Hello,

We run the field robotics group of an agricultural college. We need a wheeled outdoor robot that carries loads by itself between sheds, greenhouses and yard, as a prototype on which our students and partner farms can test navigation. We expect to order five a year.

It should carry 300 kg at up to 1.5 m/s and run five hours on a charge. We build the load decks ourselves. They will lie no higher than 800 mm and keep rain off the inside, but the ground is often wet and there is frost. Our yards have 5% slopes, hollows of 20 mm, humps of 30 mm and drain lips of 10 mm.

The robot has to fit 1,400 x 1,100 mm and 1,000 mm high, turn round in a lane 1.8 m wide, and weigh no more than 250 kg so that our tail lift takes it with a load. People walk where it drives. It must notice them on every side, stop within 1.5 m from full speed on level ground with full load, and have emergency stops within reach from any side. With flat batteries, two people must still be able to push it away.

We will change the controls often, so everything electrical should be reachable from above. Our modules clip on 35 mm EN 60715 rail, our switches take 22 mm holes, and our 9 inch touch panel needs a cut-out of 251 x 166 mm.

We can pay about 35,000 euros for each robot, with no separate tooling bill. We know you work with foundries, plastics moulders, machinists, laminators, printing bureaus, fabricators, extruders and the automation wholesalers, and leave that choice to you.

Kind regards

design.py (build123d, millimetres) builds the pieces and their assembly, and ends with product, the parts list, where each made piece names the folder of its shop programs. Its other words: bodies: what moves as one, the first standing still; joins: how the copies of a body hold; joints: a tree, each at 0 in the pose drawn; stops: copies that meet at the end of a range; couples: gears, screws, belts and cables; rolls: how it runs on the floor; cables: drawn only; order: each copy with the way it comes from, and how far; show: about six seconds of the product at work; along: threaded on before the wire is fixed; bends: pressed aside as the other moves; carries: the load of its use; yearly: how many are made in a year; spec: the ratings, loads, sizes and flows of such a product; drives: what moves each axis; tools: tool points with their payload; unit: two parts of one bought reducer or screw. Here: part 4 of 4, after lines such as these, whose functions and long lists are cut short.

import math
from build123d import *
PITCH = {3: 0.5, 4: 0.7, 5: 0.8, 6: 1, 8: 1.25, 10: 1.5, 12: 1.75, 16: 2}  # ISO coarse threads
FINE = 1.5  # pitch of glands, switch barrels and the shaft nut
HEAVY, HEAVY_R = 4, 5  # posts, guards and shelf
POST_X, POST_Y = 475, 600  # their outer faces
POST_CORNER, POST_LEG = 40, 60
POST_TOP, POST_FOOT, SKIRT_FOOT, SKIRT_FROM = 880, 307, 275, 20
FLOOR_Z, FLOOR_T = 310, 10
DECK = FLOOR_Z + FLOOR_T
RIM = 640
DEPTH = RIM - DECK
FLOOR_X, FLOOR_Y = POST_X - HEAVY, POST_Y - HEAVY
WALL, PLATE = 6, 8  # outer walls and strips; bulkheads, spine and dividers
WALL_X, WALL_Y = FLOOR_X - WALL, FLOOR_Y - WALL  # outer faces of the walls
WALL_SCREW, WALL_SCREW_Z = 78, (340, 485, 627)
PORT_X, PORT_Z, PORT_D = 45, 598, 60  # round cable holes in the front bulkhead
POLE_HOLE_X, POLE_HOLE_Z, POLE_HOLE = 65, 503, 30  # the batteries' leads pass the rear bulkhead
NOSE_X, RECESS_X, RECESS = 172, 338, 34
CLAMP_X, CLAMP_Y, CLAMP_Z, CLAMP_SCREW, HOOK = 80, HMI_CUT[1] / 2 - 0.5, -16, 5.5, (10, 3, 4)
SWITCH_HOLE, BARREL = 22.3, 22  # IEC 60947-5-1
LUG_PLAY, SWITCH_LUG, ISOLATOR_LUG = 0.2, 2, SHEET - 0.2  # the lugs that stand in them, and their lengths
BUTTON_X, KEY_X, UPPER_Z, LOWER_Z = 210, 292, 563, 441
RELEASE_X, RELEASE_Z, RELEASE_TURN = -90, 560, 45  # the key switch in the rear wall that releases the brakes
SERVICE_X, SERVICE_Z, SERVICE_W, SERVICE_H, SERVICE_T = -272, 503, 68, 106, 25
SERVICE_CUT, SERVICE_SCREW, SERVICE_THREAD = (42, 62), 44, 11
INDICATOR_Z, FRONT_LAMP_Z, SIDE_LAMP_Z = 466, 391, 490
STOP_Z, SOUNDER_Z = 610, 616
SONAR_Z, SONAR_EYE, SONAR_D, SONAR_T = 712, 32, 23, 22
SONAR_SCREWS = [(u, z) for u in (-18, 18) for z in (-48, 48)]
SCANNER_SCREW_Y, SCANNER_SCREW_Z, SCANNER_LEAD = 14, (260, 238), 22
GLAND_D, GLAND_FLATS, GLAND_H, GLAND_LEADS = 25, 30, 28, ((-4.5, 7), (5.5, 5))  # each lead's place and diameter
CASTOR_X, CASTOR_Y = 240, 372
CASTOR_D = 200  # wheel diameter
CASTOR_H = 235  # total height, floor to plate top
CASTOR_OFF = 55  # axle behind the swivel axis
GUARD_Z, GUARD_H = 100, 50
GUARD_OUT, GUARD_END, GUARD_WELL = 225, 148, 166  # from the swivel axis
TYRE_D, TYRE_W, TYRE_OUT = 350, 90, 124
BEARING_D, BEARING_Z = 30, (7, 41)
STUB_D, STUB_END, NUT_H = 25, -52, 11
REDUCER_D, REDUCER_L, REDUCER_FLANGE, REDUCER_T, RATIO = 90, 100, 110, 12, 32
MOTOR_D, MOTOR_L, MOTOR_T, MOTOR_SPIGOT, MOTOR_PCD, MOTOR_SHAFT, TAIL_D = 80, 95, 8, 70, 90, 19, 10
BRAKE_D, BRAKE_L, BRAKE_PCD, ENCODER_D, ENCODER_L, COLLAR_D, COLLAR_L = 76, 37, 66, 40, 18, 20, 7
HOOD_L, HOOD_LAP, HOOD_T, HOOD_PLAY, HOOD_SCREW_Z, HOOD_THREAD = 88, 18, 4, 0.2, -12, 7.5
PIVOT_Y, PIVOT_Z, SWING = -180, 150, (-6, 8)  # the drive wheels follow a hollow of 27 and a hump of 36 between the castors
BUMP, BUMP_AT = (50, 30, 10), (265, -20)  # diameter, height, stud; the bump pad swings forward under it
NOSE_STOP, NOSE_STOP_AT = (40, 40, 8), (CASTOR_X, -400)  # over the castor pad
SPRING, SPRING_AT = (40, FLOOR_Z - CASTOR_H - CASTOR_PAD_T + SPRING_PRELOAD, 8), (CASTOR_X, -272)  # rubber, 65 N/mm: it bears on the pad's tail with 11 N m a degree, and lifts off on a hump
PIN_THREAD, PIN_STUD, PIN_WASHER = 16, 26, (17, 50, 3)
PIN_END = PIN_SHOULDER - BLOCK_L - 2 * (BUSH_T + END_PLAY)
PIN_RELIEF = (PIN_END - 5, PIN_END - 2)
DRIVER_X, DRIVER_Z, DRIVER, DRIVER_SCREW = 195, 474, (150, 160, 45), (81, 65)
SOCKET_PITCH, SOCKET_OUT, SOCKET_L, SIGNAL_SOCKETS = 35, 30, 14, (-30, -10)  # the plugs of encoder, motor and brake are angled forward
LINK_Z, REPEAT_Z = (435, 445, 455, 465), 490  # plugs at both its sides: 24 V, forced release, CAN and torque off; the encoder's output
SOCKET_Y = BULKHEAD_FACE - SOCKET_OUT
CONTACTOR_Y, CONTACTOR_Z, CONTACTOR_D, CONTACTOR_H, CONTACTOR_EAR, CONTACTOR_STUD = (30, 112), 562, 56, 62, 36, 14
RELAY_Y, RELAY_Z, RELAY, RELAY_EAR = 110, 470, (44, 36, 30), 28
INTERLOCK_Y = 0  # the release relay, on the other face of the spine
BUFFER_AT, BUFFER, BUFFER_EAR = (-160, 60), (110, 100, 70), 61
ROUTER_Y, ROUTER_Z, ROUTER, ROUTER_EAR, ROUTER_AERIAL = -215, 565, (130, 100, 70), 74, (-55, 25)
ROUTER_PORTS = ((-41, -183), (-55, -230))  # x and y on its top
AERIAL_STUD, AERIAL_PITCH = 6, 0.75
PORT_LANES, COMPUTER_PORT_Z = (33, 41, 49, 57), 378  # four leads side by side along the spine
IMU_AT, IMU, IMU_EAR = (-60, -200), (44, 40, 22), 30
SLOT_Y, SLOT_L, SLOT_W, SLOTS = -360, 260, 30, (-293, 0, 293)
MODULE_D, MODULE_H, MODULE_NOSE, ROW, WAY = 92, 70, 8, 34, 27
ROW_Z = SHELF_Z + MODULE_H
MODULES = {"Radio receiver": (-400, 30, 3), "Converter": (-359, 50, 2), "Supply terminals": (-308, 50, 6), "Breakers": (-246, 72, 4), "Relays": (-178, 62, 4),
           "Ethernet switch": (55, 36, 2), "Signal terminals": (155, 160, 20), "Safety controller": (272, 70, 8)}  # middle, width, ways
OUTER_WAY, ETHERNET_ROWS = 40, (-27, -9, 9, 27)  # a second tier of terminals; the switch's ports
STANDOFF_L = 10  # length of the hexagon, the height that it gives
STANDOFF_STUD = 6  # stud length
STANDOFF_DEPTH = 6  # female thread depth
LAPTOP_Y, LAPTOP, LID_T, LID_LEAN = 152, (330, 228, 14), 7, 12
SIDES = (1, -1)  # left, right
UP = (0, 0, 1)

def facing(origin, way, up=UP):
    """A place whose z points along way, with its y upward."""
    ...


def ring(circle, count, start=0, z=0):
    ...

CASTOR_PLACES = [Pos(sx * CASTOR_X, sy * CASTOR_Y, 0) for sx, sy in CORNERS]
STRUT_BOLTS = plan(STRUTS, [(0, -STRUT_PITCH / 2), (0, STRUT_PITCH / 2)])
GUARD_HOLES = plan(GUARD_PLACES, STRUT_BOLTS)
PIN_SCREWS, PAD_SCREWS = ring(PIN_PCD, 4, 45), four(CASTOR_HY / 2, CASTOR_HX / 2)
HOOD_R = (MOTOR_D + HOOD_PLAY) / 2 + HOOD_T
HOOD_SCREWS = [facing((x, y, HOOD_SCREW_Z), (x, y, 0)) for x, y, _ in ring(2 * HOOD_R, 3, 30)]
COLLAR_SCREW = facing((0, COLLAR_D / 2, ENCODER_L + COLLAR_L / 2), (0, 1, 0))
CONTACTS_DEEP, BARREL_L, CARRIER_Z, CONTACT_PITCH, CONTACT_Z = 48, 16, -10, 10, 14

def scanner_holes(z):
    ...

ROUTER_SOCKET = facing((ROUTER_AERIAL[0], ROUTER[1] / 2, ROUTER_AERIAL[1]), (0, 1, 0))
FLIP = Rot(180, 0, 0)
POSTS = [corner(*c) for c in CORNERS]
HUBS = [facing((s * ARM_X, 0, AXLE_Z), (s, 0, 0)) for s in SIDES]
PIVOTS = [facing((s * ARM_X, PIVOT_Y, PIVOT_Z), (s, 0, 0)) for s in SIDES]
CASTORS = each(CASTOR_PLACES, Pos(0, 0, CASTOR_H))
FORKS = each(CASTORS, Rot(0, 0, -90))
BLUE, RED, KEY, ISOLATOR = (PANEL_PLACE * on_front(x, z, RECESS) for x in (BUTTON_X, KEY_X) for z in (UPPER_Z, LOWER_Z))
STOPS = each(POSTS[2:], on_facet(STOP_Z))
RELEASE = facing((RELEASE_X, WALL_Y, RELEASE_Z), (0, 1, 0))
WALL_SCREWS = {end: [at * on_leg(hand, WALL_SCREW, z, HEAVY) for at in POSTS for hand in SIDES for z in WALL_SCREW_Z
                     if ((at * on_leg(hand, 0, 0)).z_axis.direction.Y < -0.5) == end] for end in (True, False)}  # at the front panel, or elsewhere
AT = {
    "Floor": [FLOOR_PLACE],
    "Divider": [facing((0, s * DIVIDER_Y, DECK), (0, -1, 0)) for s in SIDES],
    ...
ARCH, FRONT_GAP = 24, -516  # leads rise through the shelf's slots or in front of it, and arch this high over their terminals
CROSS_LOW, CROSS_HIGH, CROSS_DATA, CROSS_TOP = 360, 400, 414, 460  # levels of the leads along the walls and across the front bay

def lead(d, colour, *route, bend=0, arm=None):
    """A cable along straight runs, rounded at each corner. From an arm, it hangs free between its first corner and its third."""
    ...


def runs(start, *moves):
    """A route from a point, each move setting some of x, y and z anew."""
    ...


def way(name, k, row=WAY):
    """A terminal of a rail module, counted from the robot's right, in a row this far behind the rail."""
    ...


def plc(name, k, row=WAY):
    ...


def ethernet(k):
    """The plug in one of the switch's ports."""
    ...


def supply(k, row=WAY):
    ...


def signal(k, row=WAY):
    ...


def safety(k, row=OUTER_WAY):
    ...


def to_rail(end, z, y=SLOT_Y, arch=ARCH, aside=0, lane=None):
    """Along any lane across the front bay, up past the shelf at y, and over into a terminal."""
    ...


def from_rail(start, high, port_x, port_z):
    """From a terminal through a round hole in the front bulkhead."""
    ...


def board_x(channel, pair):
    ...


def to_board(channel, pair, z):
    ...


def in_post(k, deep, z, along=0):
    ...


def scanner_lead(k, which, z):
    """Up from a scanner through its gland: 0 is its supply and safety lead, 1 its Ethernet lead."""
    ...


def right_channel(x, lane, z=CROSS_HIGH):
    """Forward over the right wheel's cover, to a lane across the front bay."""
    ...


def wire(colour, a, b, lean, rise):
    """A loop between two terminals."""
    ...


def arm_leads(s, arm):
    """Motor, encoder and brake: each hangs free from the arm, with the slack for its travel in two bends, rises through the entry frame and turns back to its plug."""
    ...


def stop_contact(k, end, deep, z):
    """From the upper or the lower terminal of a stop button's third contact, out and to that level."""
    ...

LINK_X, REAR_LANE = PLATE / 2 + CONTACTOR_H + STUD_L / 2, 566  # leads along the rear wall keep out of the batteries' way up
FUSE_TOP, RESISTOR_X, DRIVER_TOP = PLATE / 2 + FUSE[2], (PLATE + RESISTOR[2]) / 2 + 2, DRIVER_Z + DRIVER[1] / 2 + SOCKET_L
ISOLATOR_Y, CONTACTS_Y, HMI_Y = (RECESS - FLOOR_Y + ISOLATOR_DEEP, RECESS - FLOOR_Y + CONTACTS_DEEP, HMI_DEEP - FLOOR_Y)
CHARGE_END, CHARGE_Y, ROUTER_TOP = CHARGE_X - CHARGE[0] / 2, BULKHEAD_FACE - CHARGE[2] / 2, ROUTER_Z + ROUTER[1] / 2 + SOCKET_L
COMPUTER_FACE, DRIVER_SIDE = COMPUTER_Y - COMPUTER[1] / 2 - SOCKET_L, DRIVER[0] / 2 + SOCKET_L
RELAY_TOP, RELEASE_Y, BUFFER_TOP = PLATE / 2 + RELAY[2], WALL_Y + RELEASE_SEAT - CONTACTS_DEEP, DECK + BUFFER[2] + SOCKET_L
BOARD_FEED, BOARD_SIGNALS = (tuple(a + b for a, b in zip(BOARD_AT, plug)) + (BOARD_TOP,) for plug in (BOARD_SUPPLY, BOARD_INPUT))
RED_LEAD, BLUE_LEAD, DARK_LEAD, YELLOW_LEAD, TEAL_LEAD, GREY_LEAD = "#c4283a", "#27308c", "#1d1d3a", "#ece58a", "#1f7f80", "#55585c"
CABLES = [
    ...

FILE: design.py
    *[wire(RED_LEAD, plc("outputs", 2 + k, OUTER_WAY), end, 4 + 6 * k, 30 + 5 * k) for k, end in enumerate((plc("CPU", 0, OUTER_WAY), way("Ethernet switch", 1, OUTER_WAY), safety(1, WAY)))],
    lead(4, RED_LEAD, *runs((-DRIVER_X - DRIVER_SIDE, SOCKET_Y, LINK_Z[0]), dict(x=-362), dict(y=200, z=CROSS_TOP), dict(y=SLOT_Y)), *to_rail(supply(4), CROSS_TOP)),  # the drivers' 24 V
    # relays, controller and terminals
    *[wire(DARK_LEAD, way("Relays", k), plc("outputs", k + 1), 4 + 4 * k, 58 - 6 * k) for k in range(4)],
    *[wire(BLUE_LEAD, start, signal(4 + 2 * k), 3 * k, 30 + 4 * (k % 2) + k) for k, start in enumerate((plc("inputs", 0), plc("inputs", 2), plc("inputs", 4), plc("CPU", 2), plc("outputs", 0)))],
    *[wire(DARK_LEAD, signal(3 + 2 * k), signal(19 - 2 * k), 20 + 5 * k, 38 - 2 * k) for k in range(4)],
    wire(BLUE_LEAD, signal(10, -WAY), safety(2, -WAY), 0, 20),  # the controller's request to run, and the answer
    # motors, encoders and brakes; the encoders' outputs
    *arm_leads(1, "left arm"), *arm_leads(-1, "right arm"),
    *[lead(5, "green", *runs((s * (DRIVER_X + DRIVER_SIDE), SOCKET_Y, REPEAT_Z), dict(x=s * x), dict(y=200), dict(y=130, z=CROSS_DATA), dict(y=-386)), *to_rail(safety(k), CROSS_DATA, SLOT_Y + 10, lane=-386))
      for s, x, k in ((1, 354, 6), (-1, 374, 0))],
    # brake release: the buffer battery's supply; its output through the key switch, both stop buttons and the relay to the drivers; the key's signal; the relay's coil
    lead(4, RED_LEAD, *runs((BUFFER_AT[0] - SOCKET_PITCH, BUFFER_AT[1], BUFFER_TOP), dict(z=CROSS_TOP + 8), dict(x=-386), dict(y=-100, z=CROSS_TOP), dict(y=-400)), *to_rail(signal(2), CROSS_TOP, lane=-400)),
    lead(4, RED_LEAD, *runs((BUFFER_AT[0] + SOCKET_PITCH, BUFFER_AT[1], BUFFER_TOP), dict(z=POLE_HOLE_Z), dict(x=-POLE_HOLE_X - 9), dict(y=400), dict(x=RELEASE_X, y=480, z=RELEASE_Z - CONTACT_Z), dict(y=RELEASE_Y))),
    lead(4, RED_LEAD, *runs((RELEASE_X, RELEASE_Y, RELEASE_Z + CONTACT_Z), dict(y=520), dict(x=-50), dict(y=REAR_LANE), dict(x=345)), *stop_contact(3, 1, 84, STOP_Z)[1::-1]),
    lead(4, RED_LEAD, *stop_contact(3, -1, 64, 455), *runs((422, 440, 455), dict(y=-335), dict(y=-400, z=345), dict(x=-330)), *stop_contact(2, -1, 66, 345)[::-1]),
    lead(4, RED_LEAD, *stop_contact(2, 1, 86, 492), *runs((-80, -460, 492), dict(y=-340, z=CROSS_TOP), dict(y=INTERLOCK_Y - 12), dict(x=-RELAY_TOP))),
    lead(4, RED_LEAD, *runs((-RELAY_TOP, INTERLOCK_Y + 12, RELAY_Z + 8), dict(x=-320), dict(y=SOCKET_Y, z=LINK_Z[1]), dict(x=-DRIVER_X - DRIVER_SIDE))),
    lead(4, GREY_LEAD, *runs((RELEASE_X - CONTACT_PITCH, RELEASE_Y, RELEASE_Z - CONTACT_Z), dict(y=520), dict(x=-130), dict(y=REAR_LANE), dict(x=-386), dict(y=530, z=450), dict(y=-396)),
         *to_rail(safety(1), 450, lane=-396)),
    lead(4, BLUE_LEAD, *runs((-22, INTERLOCK_Y - RELAY[0] / 2, RELAY_Z), dict(y=-100), dict(x=-40, y=-280, z=448), dict(y=-402)), *to_rail(safety(3, WAY), 448, SLOT_Y - 8, 14, aside=-4, lane=-402)),
    # through the bulkhead to the computer, the drivers, the contactors and the precharge relay
    *[lead(5, colour, *from_rail(start, high, lane, 616), *runs((lane, -40, 630), dict(y=287), dict(z=COMPUTER_PORT_Z), dict(y=COMPUTER_FACE)))
      for (colour, start, high), lane in zip(((YELLOW_LEAD, ethernet(6), 642), (TEAL_LEAD, signal(0), 640)), PORT_LANES)],
    *[lead(5, colour, *from_rail(start, high, lane, 616), *runs((lane, -40, 630), dict(y=y), dict(x=DRIVER_X + socket, y=SOCKET_Y), dict(z=DRIVER_TOP)))
      for (colour, start, high, y), lane, socket in zip(((TEAL_LEAD, plc("CAN", 4), 652, 270), (BLUE_LEAD, safety(0, WAY), 652, 252)), PORT_LANES[2:], SIGNAL_SOCKETS)],
    *[lead(5, colour, *[(s * (DRIVER_X - DRIVER_SIDE), SOCKET_Y, z) for s in SIDES]) for colour, z in zip((RED_LEAD, RED_LEAD, TEAL_LEAD, BLUE_LEAD), LINK_Z)],
    lead(4, BLUE_LEAD, *from_rail(safety(5, WAY), 654, 30, 586), (30, -40, 520), (22, 40, RELAY_Z), (22, RELAY_Y - RELAY[0] / 2, RELAY_Z)),
    lead(4, BLUE_LEAD, *from_rail(safety(6, WAY), 660, 45, 580), (45, -40, CONTACTOR_Z), (45, CONTACTOR_Y[0] - CONTACTOR_D / 2, CONTACTOR_Z)),
    lead(4, BLUE_LEAD, *from_rail(safety(7, WAY), 668, 60, 590), (56, -40, 608), (56, CONTACTOR_Y[1], 608), (56, CONTACTOR_Y[1], CONTACTOR_Z + CONTACTOR_D / 2)),
    # CAN to the radio and the inertial sensor
    lead(4, GREY_LEAD, *to_rail(way("Radio receiver", 2, -WAY), 560, FRONT_GAP, 16)[::-1], *to_rail(plc("CAN", 0, -OUTER_WAY), 560, FRONT_GAP, 16)),
    lead(4, TEAL_LEAD, *runs((IMU_AT[0], IMU_AT[1] - IMU[1] / 2, DECK + 12), dict(y=-245), dict(x=plc("CAN", 1).X, y=-285, z=378)), *to_rail(plc("CAN", 1), 378)),
    # Ethernet to the scanners, the controller, the router and the laptop; the router's supply
    lead(5, "green", *scanner_lead(0, 1, 385), *to_rail(ethernet(3), 385, FRONT_GAP, 30, aside=16)),
    lead(5, "green", *scanner_lead(1, 1, CROSS_DATA + 10), *right_channel(-400, -408, CROSS_DATA + 10), *to_rail(ethernet(5), CROSS_DATA + 10, FRONT_GAP, 36, aside=26, lane=-408)),
    lead(5, "green", *to_rail(ethernet(2), ROW_Z, plc("CPU", 0, -WAY).Y, 20, aside=plc("CPU", 0).X - ethernet(2).X)),
    lead(5, YELLOW_LEAD, *runs((*ROUTER_PORTS[0], ROUTER_TOP), dict(y=-215, z=674), dict(y=-300, z=700), dict(y=-388, z=690), dict(z=552)), *to_rail(ethernet(4), 552, -388, 28, aside=-26), bend=26),
    lead(5, YELLOW_LEAD, *runs((*ROUTER_PORTS[1], ROUTER_TOP), dict(y=-220, z=730), dict(y=0, z=712), dict(x=-235, y=110, z=672), dict(y=230, z=RIM + 9), dict(x=-LAPTOP[0] / 2)), bend=55),
    lead(4, RED_LEAD, (-PORT_X, ROUTER_Y - ROUTER[0] / 2, PORT_Z), (-PORT_X, -335, PORT_Z), *to_rail(way("Relays", 1, -WAY), PORT_Z, -335, 28)),
    # front panel: touch panel, service port, key, reset and halt
    lead(5, "green", (ethernet(1).X, HMI_Y, 570), *to_rail(ethernet(1), 570, FRONT_GAP, 20)), lead(4, GREY_LEAD, (signal(3).X, HMI_Y, 570), *to_rail(signal(3, -WAY), 570, FRONT_GAP)),
    lead(5, "green", *runs((SERVICE_X, RECESS - FLOOR_Y + 20, SERVICE_Z), dict(y=FRONT_GAP), dict(z=545)), *to_rail(ethernet(0), 545, FRONT_GAP, 20)),
    *[lead(3, BLUE_LEAD, (x + 5, CONTACTS_Y, UPPER_Z + 14), *to_rail(end, UPPER_Z + 14, CONTACTS_Y + 14, 13, aside=x + 5 - end.X)) for x, end in ((BUTTON_X, safety(0, -WAY)), (KEY_X, safety(6, -WAY)))],
    lead(3, BLUE_LEAD, *runs((BUTTON_X + 5, CONTACTS_Y, LOWER_Z - 14), dict(y=-490)), *to_rail(signal(8, -WAY), LOWER_Z - 14, FRONT_GAP - 6, lane=-490)),
    # stop buttons, scanners and ultrasonic sensors
    lead(5, GREY_LEAD, in_post(2, CONTACTS_DEEP, STOP_Z), in_post(2, 75, STOP_Z), in_post(2, 75, CROSS_LOW), (-300, -410, CROSS_LOW), *to_rail(safety(3), CROSS_LOW, lane=-410)),
    lead(5, GREY_LEAD, in_post(3, CONTACTS_DEEP, STOP_Z), in_post(3, 75, STOP_Z), in_post(3, 75, 440), (430, 440, 440), (430, SLOT_Y + 10, 440), *to_rail(safety(7), 440, SLOT_Y + 10)),
    lead(7, "black", *scanner_lead(0, 0, 378), *to_rail(safety(4), 378, SLOT_Y + 5, 26, lane=-470)),
    lead(7, "black", *scanner_lead(1, 0, CROSS_HIGH), *right_channel(-394, -420), *to_rail(safety(2), CROSS_HIGH, SLOT_Y + 5, 26, lane=-420)),
    lead(4, "black", in_post(0, HEAVY + SONAR_T, 670), in_post(0, 60, 670), in_post(0, 60, 595), (330, -530, 595), *to_rail(plc("inputs", 3, -OUTER_WAY), 595, -530, 30)),
    lead(4, "black", in_post(1, HEAVY + SONAR_T, 670), in_post(1, 88, 670), in_post(1, 88, CROSS_HIGH + 7), *right_channel(-388, -412, CROSS_HIGH + 7), *to_rail(plc("inputs", 1, -OUTER_WAY), CROSS_HIGH + 7, -524, lane=-412)),
    # signal board: supply and inputs
    lead(4, RED_LEAD, BOARD_FEED, *to_rail(signal(19, -WAY), ROW_Z, BOARD_FEED[1], 30, aside=BOARD_FEED[0] - signal(19).X)[1:]),
    lead(5, GREY_LEAD, BOARD_SIGNALS, *to_rail(signal(12, -WAY), ROW_Z, BOARD_SIGNALS[1], 36, aside=BOARD_SIGNALS[0] - signal(12).X)[1:]),
    # its outputs: left and right indicators, end and side markers, sounders
    lead(4, "black", in_post(0, 0, INDICATOR_Z), in_post(0, 30, INDICATOR_Z), (board_x(0, 0), -520, INDICATOR_Z), *to_board(0, 0, INDICATOR_Z)),
    lead(4, "black", in_post(3, 0, INDICATOR_Z), in_post(3, 30, INDICATOR_Z), *runs((404, 500, INDICATOR_Z), dict(y=150), dict(x=board_x(0, 1), y=50)), *to_board(0, 1, INDICATOR_Z)),
    lead(4, "black", in_post(1, 0, INDICATOR_Z), in_post(1, 25, INDICATOR_Z), (-440, 520, INDICATOR_Z), *right_channel(-406, -432), (board_x(1, 0), -432, CROSS_HIGH), *to_board(1, 0, CROSS_HIGH)),
    lead(4, "black", in_post(2, 0, INDICATOR_Z), in_post(2, 40, INDICATOR_Z), in_post(2, 40, CROSS_LOW), (board_x(1, 1), -450, CROSS_LOW), *to_board(1, 1, CROSS_LOW)),
    lead(4, "black", *runs((0, -FLOOR_Y, FRONT_LAMP_Z), dict(y=-475), dict(x=board_x(2, 0))), *to_board(2, 0, FRONT_LAMP_Z)),
    lead(4, "black", *runs((0, WALL_Y, SIDE_LAMP_Z), dict(y=REAR_LANE), dict(x=390), dict(y=480, z=INDICATOR_Z - 8), dict(y=290), dict(x=board_x(2, 1), y=220)), *to_board(2, 1, INDICATOR_Z - 8)),
    lead(4, "black", *runs((-WALL_X, 0, SIDE_LAMP_Z), dict(x=-414), dict(y=-120, z=CROSS_HIGH), dict(y=-440), dict(x=board_x(3, 0))), *to_board(3, 0, CROSS_HIGH)),
    lead(4, "black", *runs((WALL_X, 0, SIDE_LAMP_Z), dict(x=board_x(3, 1)), dict(y=-120, z=INDICATOR_Z)), *to_board(3, 1, INDICATOR_Z)),
    lead(4, "black", in_post(1, 26, SOUNDER_Z), in_post(1, 50, SOUNDER_Z), in_post(1, 50, CROSS_HIGH), *right_channel(-422, -448), (board_x(4, 0), -448, CROSS_HIGH), *to_board(4, 0, CROSS_HIGH)),
    lead(4, "black", in_post(0, 26, SOUNDER_Z), in_post(0, 50, SOUNDER_Z), in_post(0, 50, 480), *to_board(4, 1, 480)),
    # bonding lead from the front panel to the guard
    lead(3, "black", *runs((POST_X - POST_CORNER - WALL_SCREW, -FLOOR_Y - 1.6, WALL_SCREW_Z[0] - 4), dict(y=-FLOOR_Y - 5, z=DECK + 3), dict(y=-CASTOR_Y - GUARD_OUT + 1.5, z=GUARD_Z + GUARD_H))),
    # a black tie loops over each top corner of the front panel
    *[lead(3, "black", *runs((s * (POST_X - POST_CORNER - WALL_SCREW), -FLOOR_Y - 2.7, WALL_SCREW_Z[2]), dict(y=-FLOOR_Y - 20), dict(z=RIM + 13), dict(y=15 - FLOOR_Y), dict(z=WALL_SCREW_Z[2] + 3))) for s in SIDES],
]

# ---------------------------------------------------------------- the product

def copies(name, *numbers):
    return [f"{name}-{k}" for k in numbers or range(1, len(AT[name]) + 1)]


def share(name, part, parts=2):
    """The numbers of the copies that belong to one of several like assemblies, counted from 1."""
    count = len(AT[name]) // parts
    return range((part - 1) * count + 1, part * count + 1)


def on_side(k, *names):
    return [copy for name in names for copy in copies(name, *share(name, k))]


def pairs(first, second, how):
    return [[a, b, how] for a, b in zip(copies(first), copies(second))]


def made(name, material, finish):
    return {name: {"folder": name.lower().replace(" ", "_"), "material": material, "finish": finish}}


def unit(sold_as, *parts):
    """The pieces of one bought unit, each as name, material, finish, grams and any threads."""
    return {name: {"bought": sold_as, "material": material, "finish": finish, "grams": grams, **({"threads": list(threads)} if threads else {})}
            for name, material, finish, grams, *threads in parts}


def standard(sold_as, *names):
    return {name: {"bought": sold_as + " with thread lock" * (name in LOCKED) + " with nylon patch" * (name in PATCHED), "finish": "stainless steel"} for name in names}


def thread(d, at, deep, pitch=None, male=False):
    """A thread that runs from a place down its z."""
    return {"male": male, "d": d, "pitch": pitch or PITCH[d], "from": list(at.position), "to": list((at * Pos(0, 0, -deep)).position)}


def aerial_thread(at, male=False):
    return thread(AERIAL_STUD, at, AERIAL_STUD + 2 * (not male), AERIAL_PITCH, male)


def switch(name, sold_as, bezel, moving, colours, blocks=2):
    return unit(sold_as, (bezel, "PA6", colours[0], 14, thread(BARREL, Pos(0, 0, -SWITCH_LUG), BARREL_L - SWITCH_LUG, FINE, True)), (moving, "PC", colours[1], 12),
                (f"{name} nut", "PA6", "grey plastic", 4, thread(BARREL, Pos(), 5, FINE)), 
                (f"{name} contacts", "PA6", "grey plastic", 8 + 10 * blocks, thread(BARREL, Pos(0, 0, CARRIER_Z), BARREL_L + CARRIER_Z, FINE)))


LOCKED = ("Stay screw", "Foot screw", "Cover screw", "Bracket screw", "Scanner screw", "Shelf screw", "Driver screw", "Spine screw", "Computer screw",
          "Resistor screw", "Chopper screw", "Block screw", "Pin screw", "Pad screw", "Reducer screw", "Motor screw", "Inertial sensor screw", "Board screw", "Strap screw",
          "Brake screw", "Brake cover screw", "Hub cap screw", "Wheel bolt", "Encoder set screw", "Skirt screw")  # in tapped metal
PATCHED = ("Lamp screw", "Sensor screw", "Service port screw", "Charging plug screw", "Entry screw", "Buffer screw")  # at plastics, which liquid thread lock would crack
SHEET_AL, BAR_AL, STEEL = "aluminium 5052-H32", "aluminium 6061-T6", "structural steel S355"
BARE, DARK, BLACK = "brushed aluminium", "#2c2e31 paint", "black plastic"
PIECES = {}

for piece in (
    *[made(name, SHEET_AL, BARE) for name in (
        "Floor", "Divider", "Spine", "Front bulkhead", "Rear bulkhead", "Side wall", "Rear wall", "Panel stay", "Front panel", "Corner strip",
        "Scanner post", "Stop post", "Guard", "Wheel guard", "Wheel cover", "Scanner bracket", "Shelf", "Shelf ledge", "Battery tray", "Battery strap")],
    *[made(name, STEEL, DARK) for name in ("Arm plate", "Castor pad", "Pad gusset", "Bump pad")],
    *[made(name, BAR_AL, "#232528 paint") for name in ("Rim", "Hub cap", "Brake cover")],
    *[made(name, BAR_AL, "aluminium") for name in ("Castor spacer", "Hub housing", "Pivot block")],
    made("Pivot pin", "stainless steel 303", "stainless steel"), made("Wheel shaft", "alloy steel 42CrMo4", "zinc steel"),
    made("Bearing spacer", "steel C45", "blackened steel"),
    made("Signal board", "FR4", "green"),
    standard("ISO7380 M3x6", "Board screw"), standard("ISO7380 M3x10", "Sensor screw", "Lamp screw", "Brake cover screw", "Resistor screw"),
    standard("ISO7380 M4x12", "Service port screw", "Inertial sensor screw"), standard("ISO7380 M4x16", "Skirt screw"),
    standard("ISO7380 M5x10", "Stay screw", "Driver screw", "Spine screw", "Chopper screw"), standard("ISO7380 M5x12", "Cover screw", "Shelf screw", "Computer screw", "Rail screw", "Buffer screw"),
    standard("ISO7380 M5x16", "Foot screw"), standard("ISO7380 M5x20", "Wall screw", "Post screw"), standard("ISO7380 M5x25", "Entry screw"), standard("ISO7380 M6x12", "Bracket screw"),
    standard("ISO4762 M4x16", "Hub cap screw"), standard("ISO4762 M4x30", "Charging plug screw"), standard("ISO4762 M4x50", "Brake screw"),
    standard("ISO4762 M5x12", "Scanner screw"), standard("ISO4762 M5x20", "Motor screw"), standard("ISO4762 M6x16", "Strap screw"),
    standard("ISO4762 M8x20", "Pin screw"), standard("ISO4762 M8x25", "Guard screw"), standard("ISO4762 M8x35", "Reducer screw"),
    standard("ISO4762 M10x30", "Block screw"), standard("ISO4762 M10x110", "Castor bolt"),
    standard("ISO4026 M3x5", "Encoder set screw"), standard("ISO4026 M4x20", "Clamp set screw"),
    standard("ISO4017 M10x16", "Pad screw"), standard("ISO4017 M12x25", "Wheel bolt"),
    standard("ISO7040 M5", "Wall nut", "Post nut", "Rail nut"), standard("ISO7040 M8", "Guard nut"), standard("ISO7040 M10", "Castor nut"), standard("ISO7040 M16", "Pin nut"),
    unit("large or penny washer ISO7093 M16, 50 x 3, stainless steel", ("Pin washer", "stainless steel 304", "stainless steel", 41)),
    unit("large or penny washer ISO7093 M4, 12 x 1, stainless steel", ("Skirt washer", "stainless steel 304", "stainless steel", 0.78)),
    unit("rubber strip 100 x 4, cut to 1192 and punched", ("Side skirt", "rubber EPDM", "black rubber", 571)),
    unit("rubber strip 100 x 4, cut to 950 and punched", ("End skirt", "rubber EPDM", "black rubber", 456)),
    unit("hardened dowel pin 10 m6 x 30, steel, ISO 8734", ("Block dowel", "hardened steel, 60 HRC", "ground steel", 18.5)),
    unit("split cable gland M25 x 1.5 for two leads with plugs, IP66", ("Scanner gland", "PA6", "grey plastic", 20, thread(GLAND_D, Pos(), 8, FINE, True))),
    unit("split cable entry frame 120 x 58 for an 86 x 36 opening, with three inserts, IP66", ("Entry frame", "PA6-GF30", BLACK, 90)),
    unit("insulating boot for a battery pole and its 16 mm2 lead", ("Terminal boot", "rubber EPDM", "black rubber", 9)),
    unit("male-female hexagon standoff M3 x 10 + 6, 5.5 across flats, brass",
         ("Stand-off", "brass", "brass", 2.23, thread(3, Pos(0, 0, -0.75), STANDOFF_STUD - 0.75, male=True), thread(3, Pos(0, 0, STANDOFF_L), STANDOFF_DEPTH))),
    unit("push-fit sealing grommet IP67, hole 12.5, cable 3 to 5, wall 4", ("Grommet", "rubber EPDM", "black rubber", 1.5)),
    {"Brake cover O-ring": {"bought": "ORING 80x2", "material": "rubber NBR", "finish": "black rubber"}},
    unit("push-on rubber edging for 8 mm plate, cut to 414", ("Window edging", "rubber EPDM", "black rubber", 16)),
    unit("push-on rubber edging for 8 mm plate, cut to 346", ("Narrow edging", "rubber EPDM", "black rubber", 13)),
    unit("push-on rubber edging for 4 mm plate, cut to 554", ("Slot edging", "rubber EPDM", "black rubber", 18)),
    unit("open rubber grommet, hole 60, wall 8", ("Port grommet", "rubber EPDM", "black rubber", 7)),
    unit("open rubber grommet, hole 30, wall 8", ("Link grommet", "rubber EPDM", "black rubber", 4)),
    unit("self-adhesive firm EPDM foam tape 20 x 15, cut to 210", ("Battery pad", "foam", "black rubber", 11)),
    unit("swivel castor, top plate 140 x 110, 200 x 50 polyurethane, 300 kg", ("Castor plate", "zinc steel", "zinc steel", 723), ("Castor fork", "zinc steel", "zinc steel", 1078),
         ("Castor wheel", "rubber", "#866434 rubber", 1240)),  # its polyurethane tread and its hub are one piece
    unit("flanged plain bush 35 x 39 x 26, flange 47, plastic", ("Pivot bush", "filled pa6 with solid lubricant", "dark grey plastic", 10.33)),
    *[unit(f"{sold_as}, stud M{size[2]} x 9 with thread lock", (f"{name} plate", "zinc steel", "zinc steel", plate, thread(size[2], Pos(), FLOOR_T - 1, male=True)), (f"{name} rubber", "rubber CR", "black rubber", rubber))
      for name, sold_as, size, plate, rubber in (("Bump stop", "rubber bump stop 50 x 30, 380 N/mm", BUMP, 36, 68), ("Nose stop", "rubber bump stop 40 x 40, 130 N/mm", NOSE_STOP, 23, 58),
                                                 ("Rocker spring", "rubber spring 40 x 65, 55 Shore A, 65 N/mm", SPRING, 23, 98))],
    unit("sealed ball bearing 6206-2RS, 30 x 62 x 16", ("Bearing outer ring", "bearing steel 100Cr6", "bright steel", 135), ("Bearing inner ring", "bearing steel 100Cr6", "bright steel", 65)),
    unit("sealed ball bearing 6006-2RS, 30 x 55 x 13", ("Locating outer ring", "bearing steel 100Cr6", "bright steel", 80), ("Locating inner ring", "bearing steel 100Cr6", "bright steel", 40)),
    unit("bore circlip DIN 472 55 x 2, groove 58 x 2.15", ("Bearing circlip", "spring steel", "blackened spring steel", 9)),
    unit("rotary shaft seal 40 x 68 x 7, type AS, nbr", ("Shaft seal", "rubber NBR", "black rubber", 33)),
    unit("self-locking slotted shaft nut GUK M30 x 1.5", ("Shaft locknut", "zinc steel", "zinc steel", 75, thread(BEARING_D, Pos(0, 0, NUT_H), NUT_H, FINE))),
    unit("parallel key DIN6885 A 8 x 7 x 32, steel C45", ("Shaft key", "steel C45", "bright steel", 13.3)),
    unit("solid rubber press-on tyre 350 x 90 on a steel band, for a 250 rim, 500 kg", ("Drive tyre", "rubber NR", "black rubber", 6500)),
    unit("planetary gearbox 90 mm, two stages, 32:1, 110 N m, hollow output 25, IP65",
         ("Reducer housing", "aluminium and steel", "black paint", 2000, *[thread(5, Pos(p) * FLIP, 14) for p in ring(MOTOR_PCD, 4, 45, -REDUCER_L)]),
         ("Reducer output", "steel", "bright steel", 1100), ("Reducer input", "steel", "bright steel", 300)),
    unit("brushless servo motor 48 V 750 W, 2.4 N m, 3000 rpm, 80 mm flange, IP65",
         ("Motor stator", "aluminium and steel", "black paint", 1800, *[thread(4, Pos(0, 0, -MOTOR_L) * FLIP * Pos(p), 13) for p in ring(BRAKE_PCD, 3, 90)],
          *[thread(3, Pos(0, 0, -MOTOR_L) * FLIP * at * Pos(0, 0, MOTOR_D / 2 - HOOD_R), HOOD_THREAD) for at in HOOD_SCREWS]),
         ("Motor rotor", "steel", "bright steel", 900)),
    unit("spring-applied brake 2 N m, 24 V, bore 10, 76 x 37, flange", ("Brake body", "mild steel S235", "zinc steel", 764), ("Brake rotor", "steel hub, aluminium disc with linings", "black linings", 53)),
    unit("hollow-shaft safety encoder 40 mm, bore 10, single-turn absolute with sine and cosine tracks", ("Encoder body", "aluminium", "aluminium", 55), 
         ("Encoder hub", "stainless steel 303", "stainless steel", 28, thread(3, COLLAR_SCREW, (COLLAR_D - TAIL_D) / 2))),
    unit("outdoor safety laser scanner 24 V 7 W, 270 degrees, switched fields, scan data on Ethernet",
         ("Scanner base", "aluminium", "#f2d411 paint", 500, *[thread(5, at, 11) for at in scanner_holes(SCANNER_SCREW_Z[0])]),
         ("Scanner body", "aluminium", "#25272b paint", 520, *[thread(5, at, 11) for at in scanner_holes(SCANNER_SCREW_Z[1])]), ("Scanner window", "PC", "#0c0c14 plastic", 130)),
    unit("twin ultrasonic distance sensor 24 V 1 W, IP67", ("Ultrasonic sensor", "PBT-GF30", "#8a7f78 plastic", 110, *[thread(3, Pos(u, z, -HEAVY), 9) for u, z in SONAR_SCREWS])),
    unit("panel sounder 22 mm, 24 V 1 W, IP65", ("Sounder", "PC", "#2a2c2e plastic", 40, thread(BARREL, Pos(), 26, FINE, True)),
         ("Sounder nut", "PA6", "grey plastic", 4, thread(BARREL, Pos(), 5, FINE))),
    unit("amber LED indicator lamp 24 V 2 W, IP67", ("Indicator lamp base", "ASA", "#4a4038 plastic", 14), ("Indicator lamp lens", "PC", "#ffa31a plastic", 14)),
    unit("white LED marker lamp 24 V 2 W, IP67", ("Marker lamp base", "ASA", "#3a3a3c plastic", 14), ("Marker lamp lens", "PC", "#d9dde2 plastic", 14)),
    switch("Emergency stop", "emergency stop button 22 mm, 34 mm head, yellow collar, twist release, 3 NC", "Emergency stop collar", "Emergency stop button", ("#f2d411 plastic", "#d0222c plastic"), 3),
    switch("Reset button", "blue push button 22 mm, momentary, raised, 1 NO, lit 24 V", "Reset button bezel", "Reset button", ("#2c8fc0 plastic", "#35b4e8 plastic")),
    switch("Halt button", "red push button 22 mm, momentary, raised, 1 NC, lit 24 V", "Halt button bezel", "Halt button", ("#c22748 plastic", "#ff5f7e plastic")),
    switch("Release switch", "panel key switch 22 mm, 2 positions, spring return, 2 NO and 1 NC, IP66, with a key of its own", "Release switch bezel", "Release switch lock", ("chrome", "#26262a plastic"), 3),
    switch("Key switch", "panel key switch 22 mm, 2 positions, maintained, 1 NO, two keys", "Key switch bezel", "Key switch lock", ("chrome", "#26262a plastic")),
    unit("battery isolator switch 60 V 100 A with lever key and two locating lugs", ("Isolator body", "PBT-GF30", BLACK, 170, thread(BARREL, Pos(0, 0, 18), 18, FINE, True)),
         ("Isolator nut", "PA6", "#55595c plastic", 12, thread(BARREL, Pos(0, 0, 16), 16, FINE)), ("Isolator handle", "PA6", "#26282a plastic", 25)),
    unit("touch panel 9 inch, 24 V 12 W, IP65, with four clamps", ("Touch panel frame", "aluminium", "#b9bec6 paint", 1600), ("Touch panel glass", "glass", "#343a42 plastic", 170),
         ("Touch panel clamp", "zinc steel", "zinc steel", 14, thread(4, Pos(0, CLAMP_SCREW, 6), 12))),
    unit("Ethernet service port with lockable flap, IP65", ("Service port", "PBT-GF30", BLACK, 130, *[thread(4, Pos(0, s * SERVICE_SCREW) * FLIP, SERVICE_THREAD) for s in SIDES])),
    unit("top-hat rail EN 60715 35 x 7.5", ("Rail", "zinc steel", "zinc steel", 260)),
    unit("rail end clamp", ("End clamp", "PA6", "grey plastic", 10)),
    unit("rail radio remote receiver 24 V 2 W with whip aerial", ("Radio receiver", "PC-ABS", "#7d8386 plastic", 150, aerial_thread(Pos(0, 0, MODULE_H + MODULE_NOSE))),
         ("Whip aerial", "stainless steel 304", "black paint", 15, aerial_thread(Pos(), True))),
    unit("rail DC/DC converter 48 V to 24 V, 240 W", ("Converter", "aluminium", "#aab5b1 paint", 600)),
    unit("rail fuse terminals 24 V, 4 ways of 6.3 A and 2 for 0 V", ("Supply terminals", "PA6", "#8fd0a0 plastic", 150)),
    unit("rail circuit breakers 60 V DC, 4 x 6 A", ("Breakers", "PA6", "#f2f4f0 plastic", 440)),
    unit("rail interface relays 24 V, 4 ways", ("Relays", "PA6", "#f2f4f0 plastic", 200)),
    unit("rail programmable controller 24 V 10 W: CPU, CAN, input and output modules with terminal plugs",
         ("Controller module", "PC-ABS", "#383e44 plastic", 180), ("Controller plug", "PA6", "#a3c4bb plastic", 18)),
    unit("rail Ethernet switch, 8 ports, 24 V 4 W", ("Ethernet switch", "aluminium", "#e6e4d6 paint", 250)),
    unit("rail signal terminals, 20 ways", ("Signal terminals", "PA6", "#bcd3ee plastic", 380)),
    unit("rail safety controller 24 V 6 W, two channels, with speed monitor for two sine-cosine encoders", ("Safety controller", "PC-ABS", "#f2d411 plastic", 350)),
    unit("lithium iron phosphate battery 25.6 V 50 Ah, 100 A, for series use, case LB2, with protection circuit and thermistor", ("Battery", "ABS", "#24262a plastic", 13000)),
    unit("servo motor driver 48 V, 25 A, 50 A peak, 24 V logic supply, CAN, safe torque off, encoder output, brake output with forced-release input", ("Motor driver", "aluminium", "black paint", 1300)),
    unit("sealed DC contactor 100 A, coil 24 V with suppressor, mirror contact", ("Contactor", "PBT-GF30", BLACK, 400)),
    unit("sealed relay 60 V DC 2 A, coil 24 V with suppressor, force-guided 1 NO and 1 NC", ("Precharge relay", "PBT-GF30", BLACK, 60)),
    unit("sealed relay 30 V DC 6 A, coil 24 V with suppressor, force-guided 1 NO and 1 NC", ("Release relay", "PBT-GF30", BLACK, 60)),
    unit("brake chopper for a 48 V bus, set to 59 V, 40 A", ("Brake chopper", "aluminium", "black paint", 350)),
    unit("aluminium-housed braking resistor 2.2 ohm, 300 W, with thermal cut-out, IP65", ("Braking resistor", "aluminium", "aluminium", 650)),
    unit("lead-acid buffer battery 24 V 1.2 Ah with charger and 2 A fuse", ("Buffer battery", "ABS", "#24262a plastic", 1400)),
    unit("aluminium-housed resistor 47 ohm, 25 W", ("Precharge resistor", "aluminium", "#b89a4a paint", 14)),
    unit("fuse 80 A 80 V in a covered holder", ("Main fuse", "PA6", "#d41c34 plastic", 150)),
    unit("two-pole charging connector 48 V 120 A, touch-safe, with two pilot contacts, blue", ("Charging plug", "PC", "#5b55c8 plastic", 110)),
    unit("industrial Wi-Fi router 24 V 6 W with stub aerial", ("Router", "aluminium", "#24262a paint", 500, aerial_thread(ROUTER_SOCKET)),
         ("Router aerial", "brass", BLACK, 12, aerial_thread(Pos(), True))),
    unit("fanless navigation computer 24 V 35 W", ("Computer", "aluminium", "black paint", 2200)),
    unit("inertial sensor, CAN, 24 V 1 W", ("Inertial sensor", "aluminium", "#d9731a paint", 70)),
    unit("laptop 14 inch", ("Laptop", "PC-ABS", "#24262b plastic", 1600)),
):
    PIECES.update(piece)
PIECES["Grommet"]["flexible"] = True
PIECES["Castor wheel"]["inside"] = "#4a4d50 plastic"
PIECES["Laptop"]["prop"] = True
PIECES["Pivot pin"]["threads"] = [thread(PIN_THREAD, Pos(0, 0, PIN_RELIEF[0]), PIN_STUD + PIN_RELIEF[0] - PIN_END, male=True)]

HANDS = {1: "left", 2: "right"}
CASTOR_NAMES = {1: "front left", 2: "rear right", 3: "front right", 4: "rear left"}
ON_ROCKER = {1: 1, 2: 3}  # each side's front castor
ON_RAIL = [copy for name in (*MODULES, "Controller module", "End clamp") for copy in copies(name)]
CONTROLS = (("reset button", "Reset button-1", BLUE, 4), ("halt button", "Halt button-1", RED, 4),
            ("front stop", "Emergency stop button-1", STOPS[0], 5), ("rear stop", "Emergency stop button-2", STOPS[1], 5))
TURNED = (("key", "Key switch lock-1", "Key switch bezel-1", KEY), ("isolator", "Isolator handle-1", "Isolator body-1", ISOLATOR))


def joint(name, kind, on, at, **more):
    return {"name": name, "type": kind, "on": on, "moves": name, "at": list(at.position), "axis": list(at.z_axis.direction), **more}


CASTOR_AXIS = facing((-CASTOR_OFF, 0, CASTOR_D / 2 - CASTOR_H), (0, 1, 0))
BODIES, JOINTS, STOPPED = {"frame": ["Floor-1"]}, [], []
for k, hand in HANDS.items():
    arm, wheel, rotor = f"{hand} arm", f"{hand} wheel", f"{hand} rotor"
    BODIES[arm] = copies("Castor plate", ON_ROCKER[k]) + on_side(
        k, "Arm plate", "Castor pad", "Pad gusset", "Pad screw", "Bump pad", "Pivot pin", "Pin screw", "Pin washer", "Pin nut", "Hub housing", "Locating outer ring", "Bearing outer ring", "Bearing circlip",
        "Shaft seal", "Reducer housing", "Reducer screw", "Motor stator", "Motor screw", "Brake body", "Encoder body", "Brake screw", "Brake cover", "Brake cover screw", "Brake cover O-ring", "Grommet")
    BODIES[wheel] = on_side(k, "Wheel shaft", "Locating inner ring", "Bearing inner ring", "Bearing spacer", "Shaft locknut", "Shaft key", "Reducer output", "Rim", "Drive tyre", "Wheel bolt",
                            "Hub cap", "Hub cap screw")
    BODIES[rotor] = on_side(k, "Motor rotor", "Reducer input", "Brake rotor", "Encoder hub", "Encoder set screw")
    axle = facing(HUBS[k - 1].position, (1, 0, 0))
    # A rocker is a balance: the ground under its two wheels sets its angle
    JOINTS += [joint(arm, "hinge", "frame", facing(PIVOTS[k - 1].position, (1, 0, 0)), range=list(SWING), holds_by="load"), joint(wheel, "hinge", arm, axle), joint(rotor, "hinge", arm, axle)]
    # The range ends where a stop's rubber is met; a hard bump squashes it by up to 12 more
    STOPPED += [{"joint": arm, "at": at, "between": on_side(k, *pair)} for at, pair in zip(SWING, (("Castor pad", "Nose stop rubber"), ("Bump pad", "Bump stop rubber")))]
for k, place in CASTOR_NAMES.items():
    BODIES[f"{place} swivel"], BODIES[f"{place} castor"] = copies("Castor fork", k), copies("Castor wheel", k)
    carrier = place.replace("front ", "") + " arm" if k in ON_ROCKER.values() else "frame"
    JOINTS += [joint(f"{place} swivel", "hinge", carrier, CASTORS[k - 1]), joint(f"{place} castor", "hinge", f"{place} swivel", FORKS[k - 1] * CASTOR_AXIS)]
for name, copy, at, travel in CONTROLS:  # the stop buttons also latch, and let go by a twist
    BODIES[name] = [copy]
    JOINTS.append(joint(name, "slide", "frame", at * FLIP, range=[0, travel]))
for name, copy, fixed, at in TURNED:
    BODIES[name] = [copy]
    JOINTS.append(joint(name, "hinge", "frame", at, range=[-90, 0], holds_by=[copy, fixed]))
BODIES["release key"] = ["Release switch lock-1"]
JOINTS.append(joint("release key", "hinge", "frame", RELEASE, range=[-RELEASE_TURN, 0]))  # it springs back


def put(names, way, travel):
    return [{"put": [names] if isinstance(names, str) else names, "from": list(way), "travel": travel}]


def fit(name, travel, *numbers, way=1, along=()):
    """Copies that come in along their own z, or against it; those of one way go in together, with the other parts of their unit."""
    ways = {}
    for k in numbers or range(1, len(AT[name]) + 1):
        ways.setdefault(tuple(round(way * v, 4) for v in AT[name][k - 1].z_axis.direction), []).extend(f"{n}-{k}" for n in (name, *along))
    return [step for direction, names in ways.items() for step in put(names, direction, travel)]


def lower(names, aside):
    """Lowered into the tub beside its place, then moved across."""
    return [{"put": names, "path": [list(aside), [0, 0, DEPTH + 20]]}]


def worked_in(*names):
    return [{"put": [name], "in_place": "opened"} for name in names]


def nuts_inside(name, numbers):
    return [step for k in numbers for step in lower(copies(name, k), AT[name][k - 1].z_axis.direction * 15)]


def built(group, steps, way, travel):
    return [{"group": group, "steps": steps}, *put(f"@{group}", way, travel)]


def lamp(kind, k):
    first = 2 * k - 1 + 8 * (kind == "Marker")
    return fit(f"{kind} lamp base", 20, k, along=[f"{kind} lamp lens"]) + fit("Lamp screw", 15, first, first + 1)


def fit_switch(name, bezel, moving, k=1):
    return fit(bezel, 30, k, along=[moving]) + fit(f"{name} nut", 20, k, way=-1) + fit(f"{name} contacts", 20, k, way=-1)


def drive_steps(k):
    """One rocker, built on the bench and lifted onto its dowels. In service it drops out by four screws, once its three leads are unplugged and their frame is opened."""
    def own(name, travel, way=1, along=()):
        return fit(name, travel, *share(name, k), way=way, along=along)

    out = (SIDES[k - 1], 0, 0)
    inward = (-SIDES[k - 1], 0, 0)
    # Both bearings slide in by hand; the shaft is pressed home against a sleeve under the locating bearing's inner ring
    hub = (own("Hub housing", 10) + own("Locating outer ring", 70, along=["Locating inner ring"]) + own("Bearing circlip", 55) + own("Bearing spacer", 55)
           + own("Bearing outer ring", 35, along=["Bearing inner ring"]) + own("Shaft seal", 15, -1) + own("Wheel shaft", 130) + own("Shaft locknut", 65, -1) + own("Shaft key", 10))
    pad_screws = [{"put": [copy], "path": [[0, 0, -17], [SIDES[k - 1] * 2 * x, 0, 0], [0, 0, -CASTOR_H]]} for copy, (x, y) in zip(on_side(k, "Pad screw"), PAD_SCREWS)]
    block = own("Pivot block", 10) + own("Pivot bush", 30) + own("Block dowel", 30)
    cover = own("Brake cover", 10) + worked_in(f"Brake cover O-ring-{k}") + own("Grommet", 10)
    module = (put(f"Arm plate-{k}", UP, 10) + put(f"Castor pad-{k}", (0, 0, -1), 90) + put(f"Pad gusset-{k}", (0, 0, -1), 20) + own("Bump pad", 20) + own("Pivot pin", 160) + own("Pin screw", 25)
              + built(f"{HANDS[k]} block", block, inward, 140) + own("Pin washer", 35) + own("Pin nut", 30)
              + fit("Castor plate", 30, ON_ROCKER[k], way=-1, along=["Castor fork", "Castor wheel"]) + pad_screws
              + built(f"{HANDS[k]} hub", hub, out, 70) + own("Reducer housing", 60, -1, ["Reducer output", "Reducer input"]) + own("Reducer screw", 45)
              + own("Motor stator", 45, -1, ["Motor rotor"]) + own("Motor screw", 25) + own("Brake body", 60, 1, ["Brake rotor"]) + own("Encoder body", 25, 1, ["Encoder hub"])
              + own("Encoder set screw", 10) + own("Brake screw", 55) + built(f"{HANDS[k]} cover", cover, inward, 90) + own("Brake cover screw", 15)
              + built(f"{HANDS[k]} wheel", own("Rim", 10) + own("Drive tyre", 100), out, 80) + own("Wheel bolt", 30) + own("Hub cap", 20) + own("Hub cap screw", 30))
    return built(f"{HANDS[k]} drive", module, (0, 0, -1), 260) + own("Block screw", 35)


def post_steps(k):
    name, number = ("Scanner post", k) if k < 3 else ("Stop post", k - 2)
    steps = put(f"{name}-{number}", UP, 10) + lamp("Indicator", k)
    if k < 3:
        steps += fit("Ultrasonic sensor", 20, k, way=-1) + fit("Sensor screw", 15, *share("Sensor screw", k)) + fit("Sounder", 35, k) + fit("Sounder nut", 30, k, way=-1)
    else:
        steps += fit_switch("Emergency stop", "Emergency stop collar", "Emergency stop button", number)
    return built(f"{CASTOR_NAMES[k]} post", steps, -POSTS[k - 1].y_axis.direction, 100)


BUFFERS = ("Bump stop", "Nose stop", "Rocker spring")
SIDE_SCREWS = range(1, len(WALL_SCREWS[False]) + 1)
FRONT_SCREWS = range(SIDE_SCREWS.stop, len(AT["Wall screw"]) + 1)
FRONT_STRIPS = [copy for copy, at in zip(copies("Corner strip"), AT["Corner strip"]) if at.position.Y < WALL - FLOOR_Y]
GUARD_NUT_STEPS = [{"put": [copy], "path": [[0, 0, -25], list((CASTOR_PLACES[k // len(STRUT_BOLTS)].position - Vector(GUARD_HOLES[k])) * 0.15), [0, 0, -FLOOR_Z]]} for k, copy in enumerate(copies("Guard nut"))]
SHELF_STEPS = (put("Shelf-1", UP, 10) + worked_in(*copies("Slot edging")) + fit("Rail", 15) + fit("Rail screw", 15) + fit("Rail nut", 12)
               + [step for copy in ON_RAIL for step in put(copy, UP, 20)] + fit("Controller plug", 20) + fit("Whip aerial", 15)
               + fit("Stand-off", 15) + fit("Signal board", 15) + fit("Board screw", 10))
PANEL_STEPS = (put("Front panel-1", UP, 10) + fit("Touch panel frame", 70, along=["Touch panel glass"]) + put(copies("Touch panel clamp", 1, 2), UP, 10)
               + put(copies("Touch panel clamp", 3, 4), (0, 0, -1), 10) + fit("Clamp set screw", 60)
               + fit("Service port", 30) + fit("Service port screw", 15) + lamp("Marker", 1)
               + fit_switch("Reset button", "Reset button bezel", "Reset button") + fit_switch("Halt button", "Halt button bezel", "Halt button")
               + fit_switch("Key switch", "Key switch bezel", "Key switch lock") + fit("Isolator body", 30, way=-1) + fit("Isolator nut", 25)
               + [{**fit("Isolator handle", 25)[0], "turn": {"at": list(ISOLATOR.position), "axis": list(ISOLATOR.z_axis.direction), "angle": -90}}])
ORDER = (
    [{"put": ["Floor-1"]}] + put(copies("Divider"), UP, 20) + put("Spine-1", UP, 100) + put(["Front bulkhead-1", "Rear bulkhead-1"], UP, 340)
    + fit("Side wall", 20) + fit("Rear wall", 20) + put(copies("Panel stay"), UP, 20) + put(copies("Shelf ledge"), (0, -1, 0), 20)
    + worked_in(*[copy for name in ("Window edging", "Narrow edging", "Port grommet", "Link grommet") for copy in copies(name)])
    + [step for name in BUFFERS for step in fit(f"{name} plate", 20, along=[f"{name} rubber"])] + drive_steps(1) + drive_steps(2) + fit("Entry frame", 15) + fit("Entry screw", 30)
    + fit("Castor spacer", 20, way=-1) + fit("Castor bolt", 120) + fit("Castor plate", 30, 2, 4, way=-1, along=["Castor fork", "Castor wheel"]) + fit("Castor nut", 25)
    + fit("Scanner bracket", 20, way=-1) + fit("Bracket screw", 20) + fit("Scanner base", 80, way=-1, along=["Scanner body", "Scanner window"]) + fit("Scanner screw", 15) + fit("Scanner gland", 15)
    + fit("Guard", 320, way=-1) + fit("Guard screw", 35) + GUARD_NUT_STEPS
    + fit("Wheel guard", 30) + fit("Side skirt", 30) + fit("End skirt", 30) + fit("Skirt washer", 20) + fit("Skirt screw", 25)
    + put(copies("Wheel cover"), UP, 340) + fit("Cover screw", 15) + fit("Battery tray", 340) + fit("Battery pad", 340)
    + put(copies("Motor driver"), UP, 260) + fit("Driver screw", 15) + fit("Charging plug", 20) + fit("Charging plug screw", 35)
    + fit("Inertial sensor", 340) + fit("Inertial sensor screw", 15) + fit("Computer", 340) + fit("Computer screw", 340)
    + put(["Brake chopper-1", "Braking resistor-1"], UP, 150) + fit("Chopper screw", 70) + fit("Buffer battery", 340) + fit("Buffer screw", 15)
    + put(["Precharge relay-1", "Release relay-1"], UP, 200) + put(copies("Contactor") + ["Main fuse-1"], UP, 150) + put("Router-1", UP, 150) + fit("Router aerial", 15)
    + lower(copies("Spine screw", *range(1, 9)), (90, 0, 0)) + lower(copies("Spine screw", *range(9, 13)), (-90, 0, 0))
    + lower(["Precharge resistor-1"], (90, 0, 0)) + lower(copies("Resistor screw"), (90, 0, 0))
    + put([copy for copy in copies("Corner strip") if copy not in FRONT_STRIPS], UP, 340) + fit("Wall screw", 25, *SIDE_SCREWS) + nuts_inside("Wall nut", SIDE_SCREWS)
    + built("front panel", PANEL_STEPS, (0, -1, 0), 100) + fit("Stay screw", 15)
    + put(FRONT_STRIPS, UP, 340) + fit("Wall screw", 25, *FRONT_SCREWS) + nuts_inside("Wall nut", FRONT_SCREWS)
    + [step for k in CASTOR_NAMES for step in post_steps(k)] + fit("Foot screw", 20) + fit("Post screw", 25) + fit("Post nut", 12)
    + lamp("Marker", 2) + lamp("Marker", 3) + lamp("Marker", 4) + fit_switch("Release switch", "Release switch bezel", "Release switch lock")
    + built("shelf", SHELF_STEPS, UP, 200) + fit("Shelf screw", 15)  # after the isolator's leads are bolted on
    + fit("Battery", 340) + fit("Battery strap", 340) + fit("Strap screw", 20) + fit("Terminal boot", 25) + put("Laptop-1", UP, 30)
)

# The tub is MIG welded from inside, with stitched 5 mm fillets.
# The rockers have unbroken 5 mm fillets: the castor pad along both faces of the arm's nose and above and below its tail and prong, the gusset all round, the bump pad across its whole width below.
# On top, a seam fills the 2 mm step between bump pad and arm, along both shoulders and both sides of the tab.
JOINS = (
    [[copy, "Floor-1", "weld"] for name in ("Divider", "Spine", "Front bulkhead", "Rear bulkhead", "Side wall", "Rear wall", "Panel stay") for copy in copies(name)]
    + [[f"{end} bulkhead-1", copy, "weld"] for end in ("Front", "Rear") for copy in ("Spine-1", *copies("Side wall"))] + [[copy, "Spine-1", "weld"] for copy in copies("Divider")]
    + [[copy, "Front bulkhead-1", "weld"] for copy in copies("Shelf ledge")] + pairs("Shelf ledge", "Side wall", "weld")
    + pairs("Castor pad", "Arm plate", "weld") + pairs("Pad gusset", "Arm plate", "weld") + pairs("Pad gusset", "Castor pad", "weld") + pairs("Bump pad", "Arm plate", "weld")
    + [[copy, f"{seat}-{k}", "press"] for k in HANDS for name, seat in (("Pivot bush", "Pivot block"), ("Block dowel", "Pivot block"), ("Terminal boot", "Battery")) for copy in on_side(k, name)]
    + pairs("Locating inner ring", "Wheel shaft", "press") + pairs("Bearing inner ring", "Wheel shaft", "press")
    + pairs("Shaft seal", "Hub housing", "press") + pairs("Drive tyre", "Rim", "press") + pairs("Shaft key", "Wheel shaft", "press") + pairs("Bearing circlip", "Hub housing", "snap")
    + [[copy, f"{seat}-{k}", how] for k in HANDS for name, seat, how in (("Grommet", "Brake cover", "snap"), ("Battery pad", "Battery tray", "glue")) for copy in on_side(k, name)]
    + [join for name in BUFFERS for join in pairs(f"{name} rubber", f"{name} plate", "glue")] + pairs("Scanner window", "Scanner body", "glue")
    + pairs("Indicator lamp lens", "Indicator lamp base", "glue") + pairs("Marker lamp lens", "Marker lamp base", "glue") + pairs("Touch panel glass", "Touch panel frame", "glue")
    + [[copy, "Touch panel frame-1", "snap"] for copy in copies("Touch panel clamp")]
    + [[copy, f"Controller module-{k // 2 + 1}", "press"] for k, copy in enumerate(copies("Controller plug"))]
    + [[copy, "Rail-1", "snap"] for copy in ON_RAIL]
    + [["Laptop-1", "Spine-1", "rests"], ["Laptop-1", "Rear bulkhead-1", "rests"]]
)

PAYLOAD_KG, TOP_SPEED = 300, 1500
product = {
    "name": "Outdoor autonomous mobile robot",
    "yearly": 5,
    "pieces": PIECES,
    "bodies": BODIES,
    "joins": JOINS,
    "joints": JOINTS,
    "stops": STOPPED,
    "bends": [on_side(k, "Rocker spring rubber", "Castor pad") for k in HANDS],
    "couples": [{"follows": f"{hand} rotor", "drive": f"{hand} wheel", "ratio": RATIO, "between": on_side(k, "Reducer input", "Reducer output"), "unit": True} for k, hand in HANDS.items()],
    # The drivers start at 0.5 m/s2, slow down at 1.2 for a scanner, and give the peak, which they hold under the gearbox's 110 N m, only at a crawl.
    "drives": [{"joint": f"{hand} wheel", "by": on_side(k, "Motor stator", "Motor rotor"), "rated": 70, "peak": 108, "speed": round(math.degrees(2 * TOP_SPEED / TYRE_D)), "brake": True}
               for k, hand in HANDS.items()],
    "rolls": {"along": [0, -1, 0], "wheels": [[f"{hand} wheel", f"Drive tyre-{k}"] for k, hand in HANDS.items()] + [[f"{place} castor", f"Castor wheel-{k}"] for k, place in CASTOR_NAMES.items()]},
    "tools": [{"on": "Spine-1", "at": [0, 0, RIM], "payload_kg": PAYLOAD_KG}],
    "carries": [{"on": copies("Corner strip"), "newtons": round(9.81 * PAYLOAD_KG)}],
    "cables": CABLES,
    "order": ORDER,
    "show": [{"light": True, "seconds": 0.5}, {"move": {"roll": 900}, "seconds": 2.5},
             {"move": {"roll": 0, **{f"{place} swivel": 180 for place in CASTOR_NAMES.values()}}, "seconds": 2.5}],
    "spec": {"grams": 216000, "size": [None, None, POST_TOP], "volts": 51.2, "watts": 450, "run_hours": 5, "use": "vehicle, outdoor"},
}
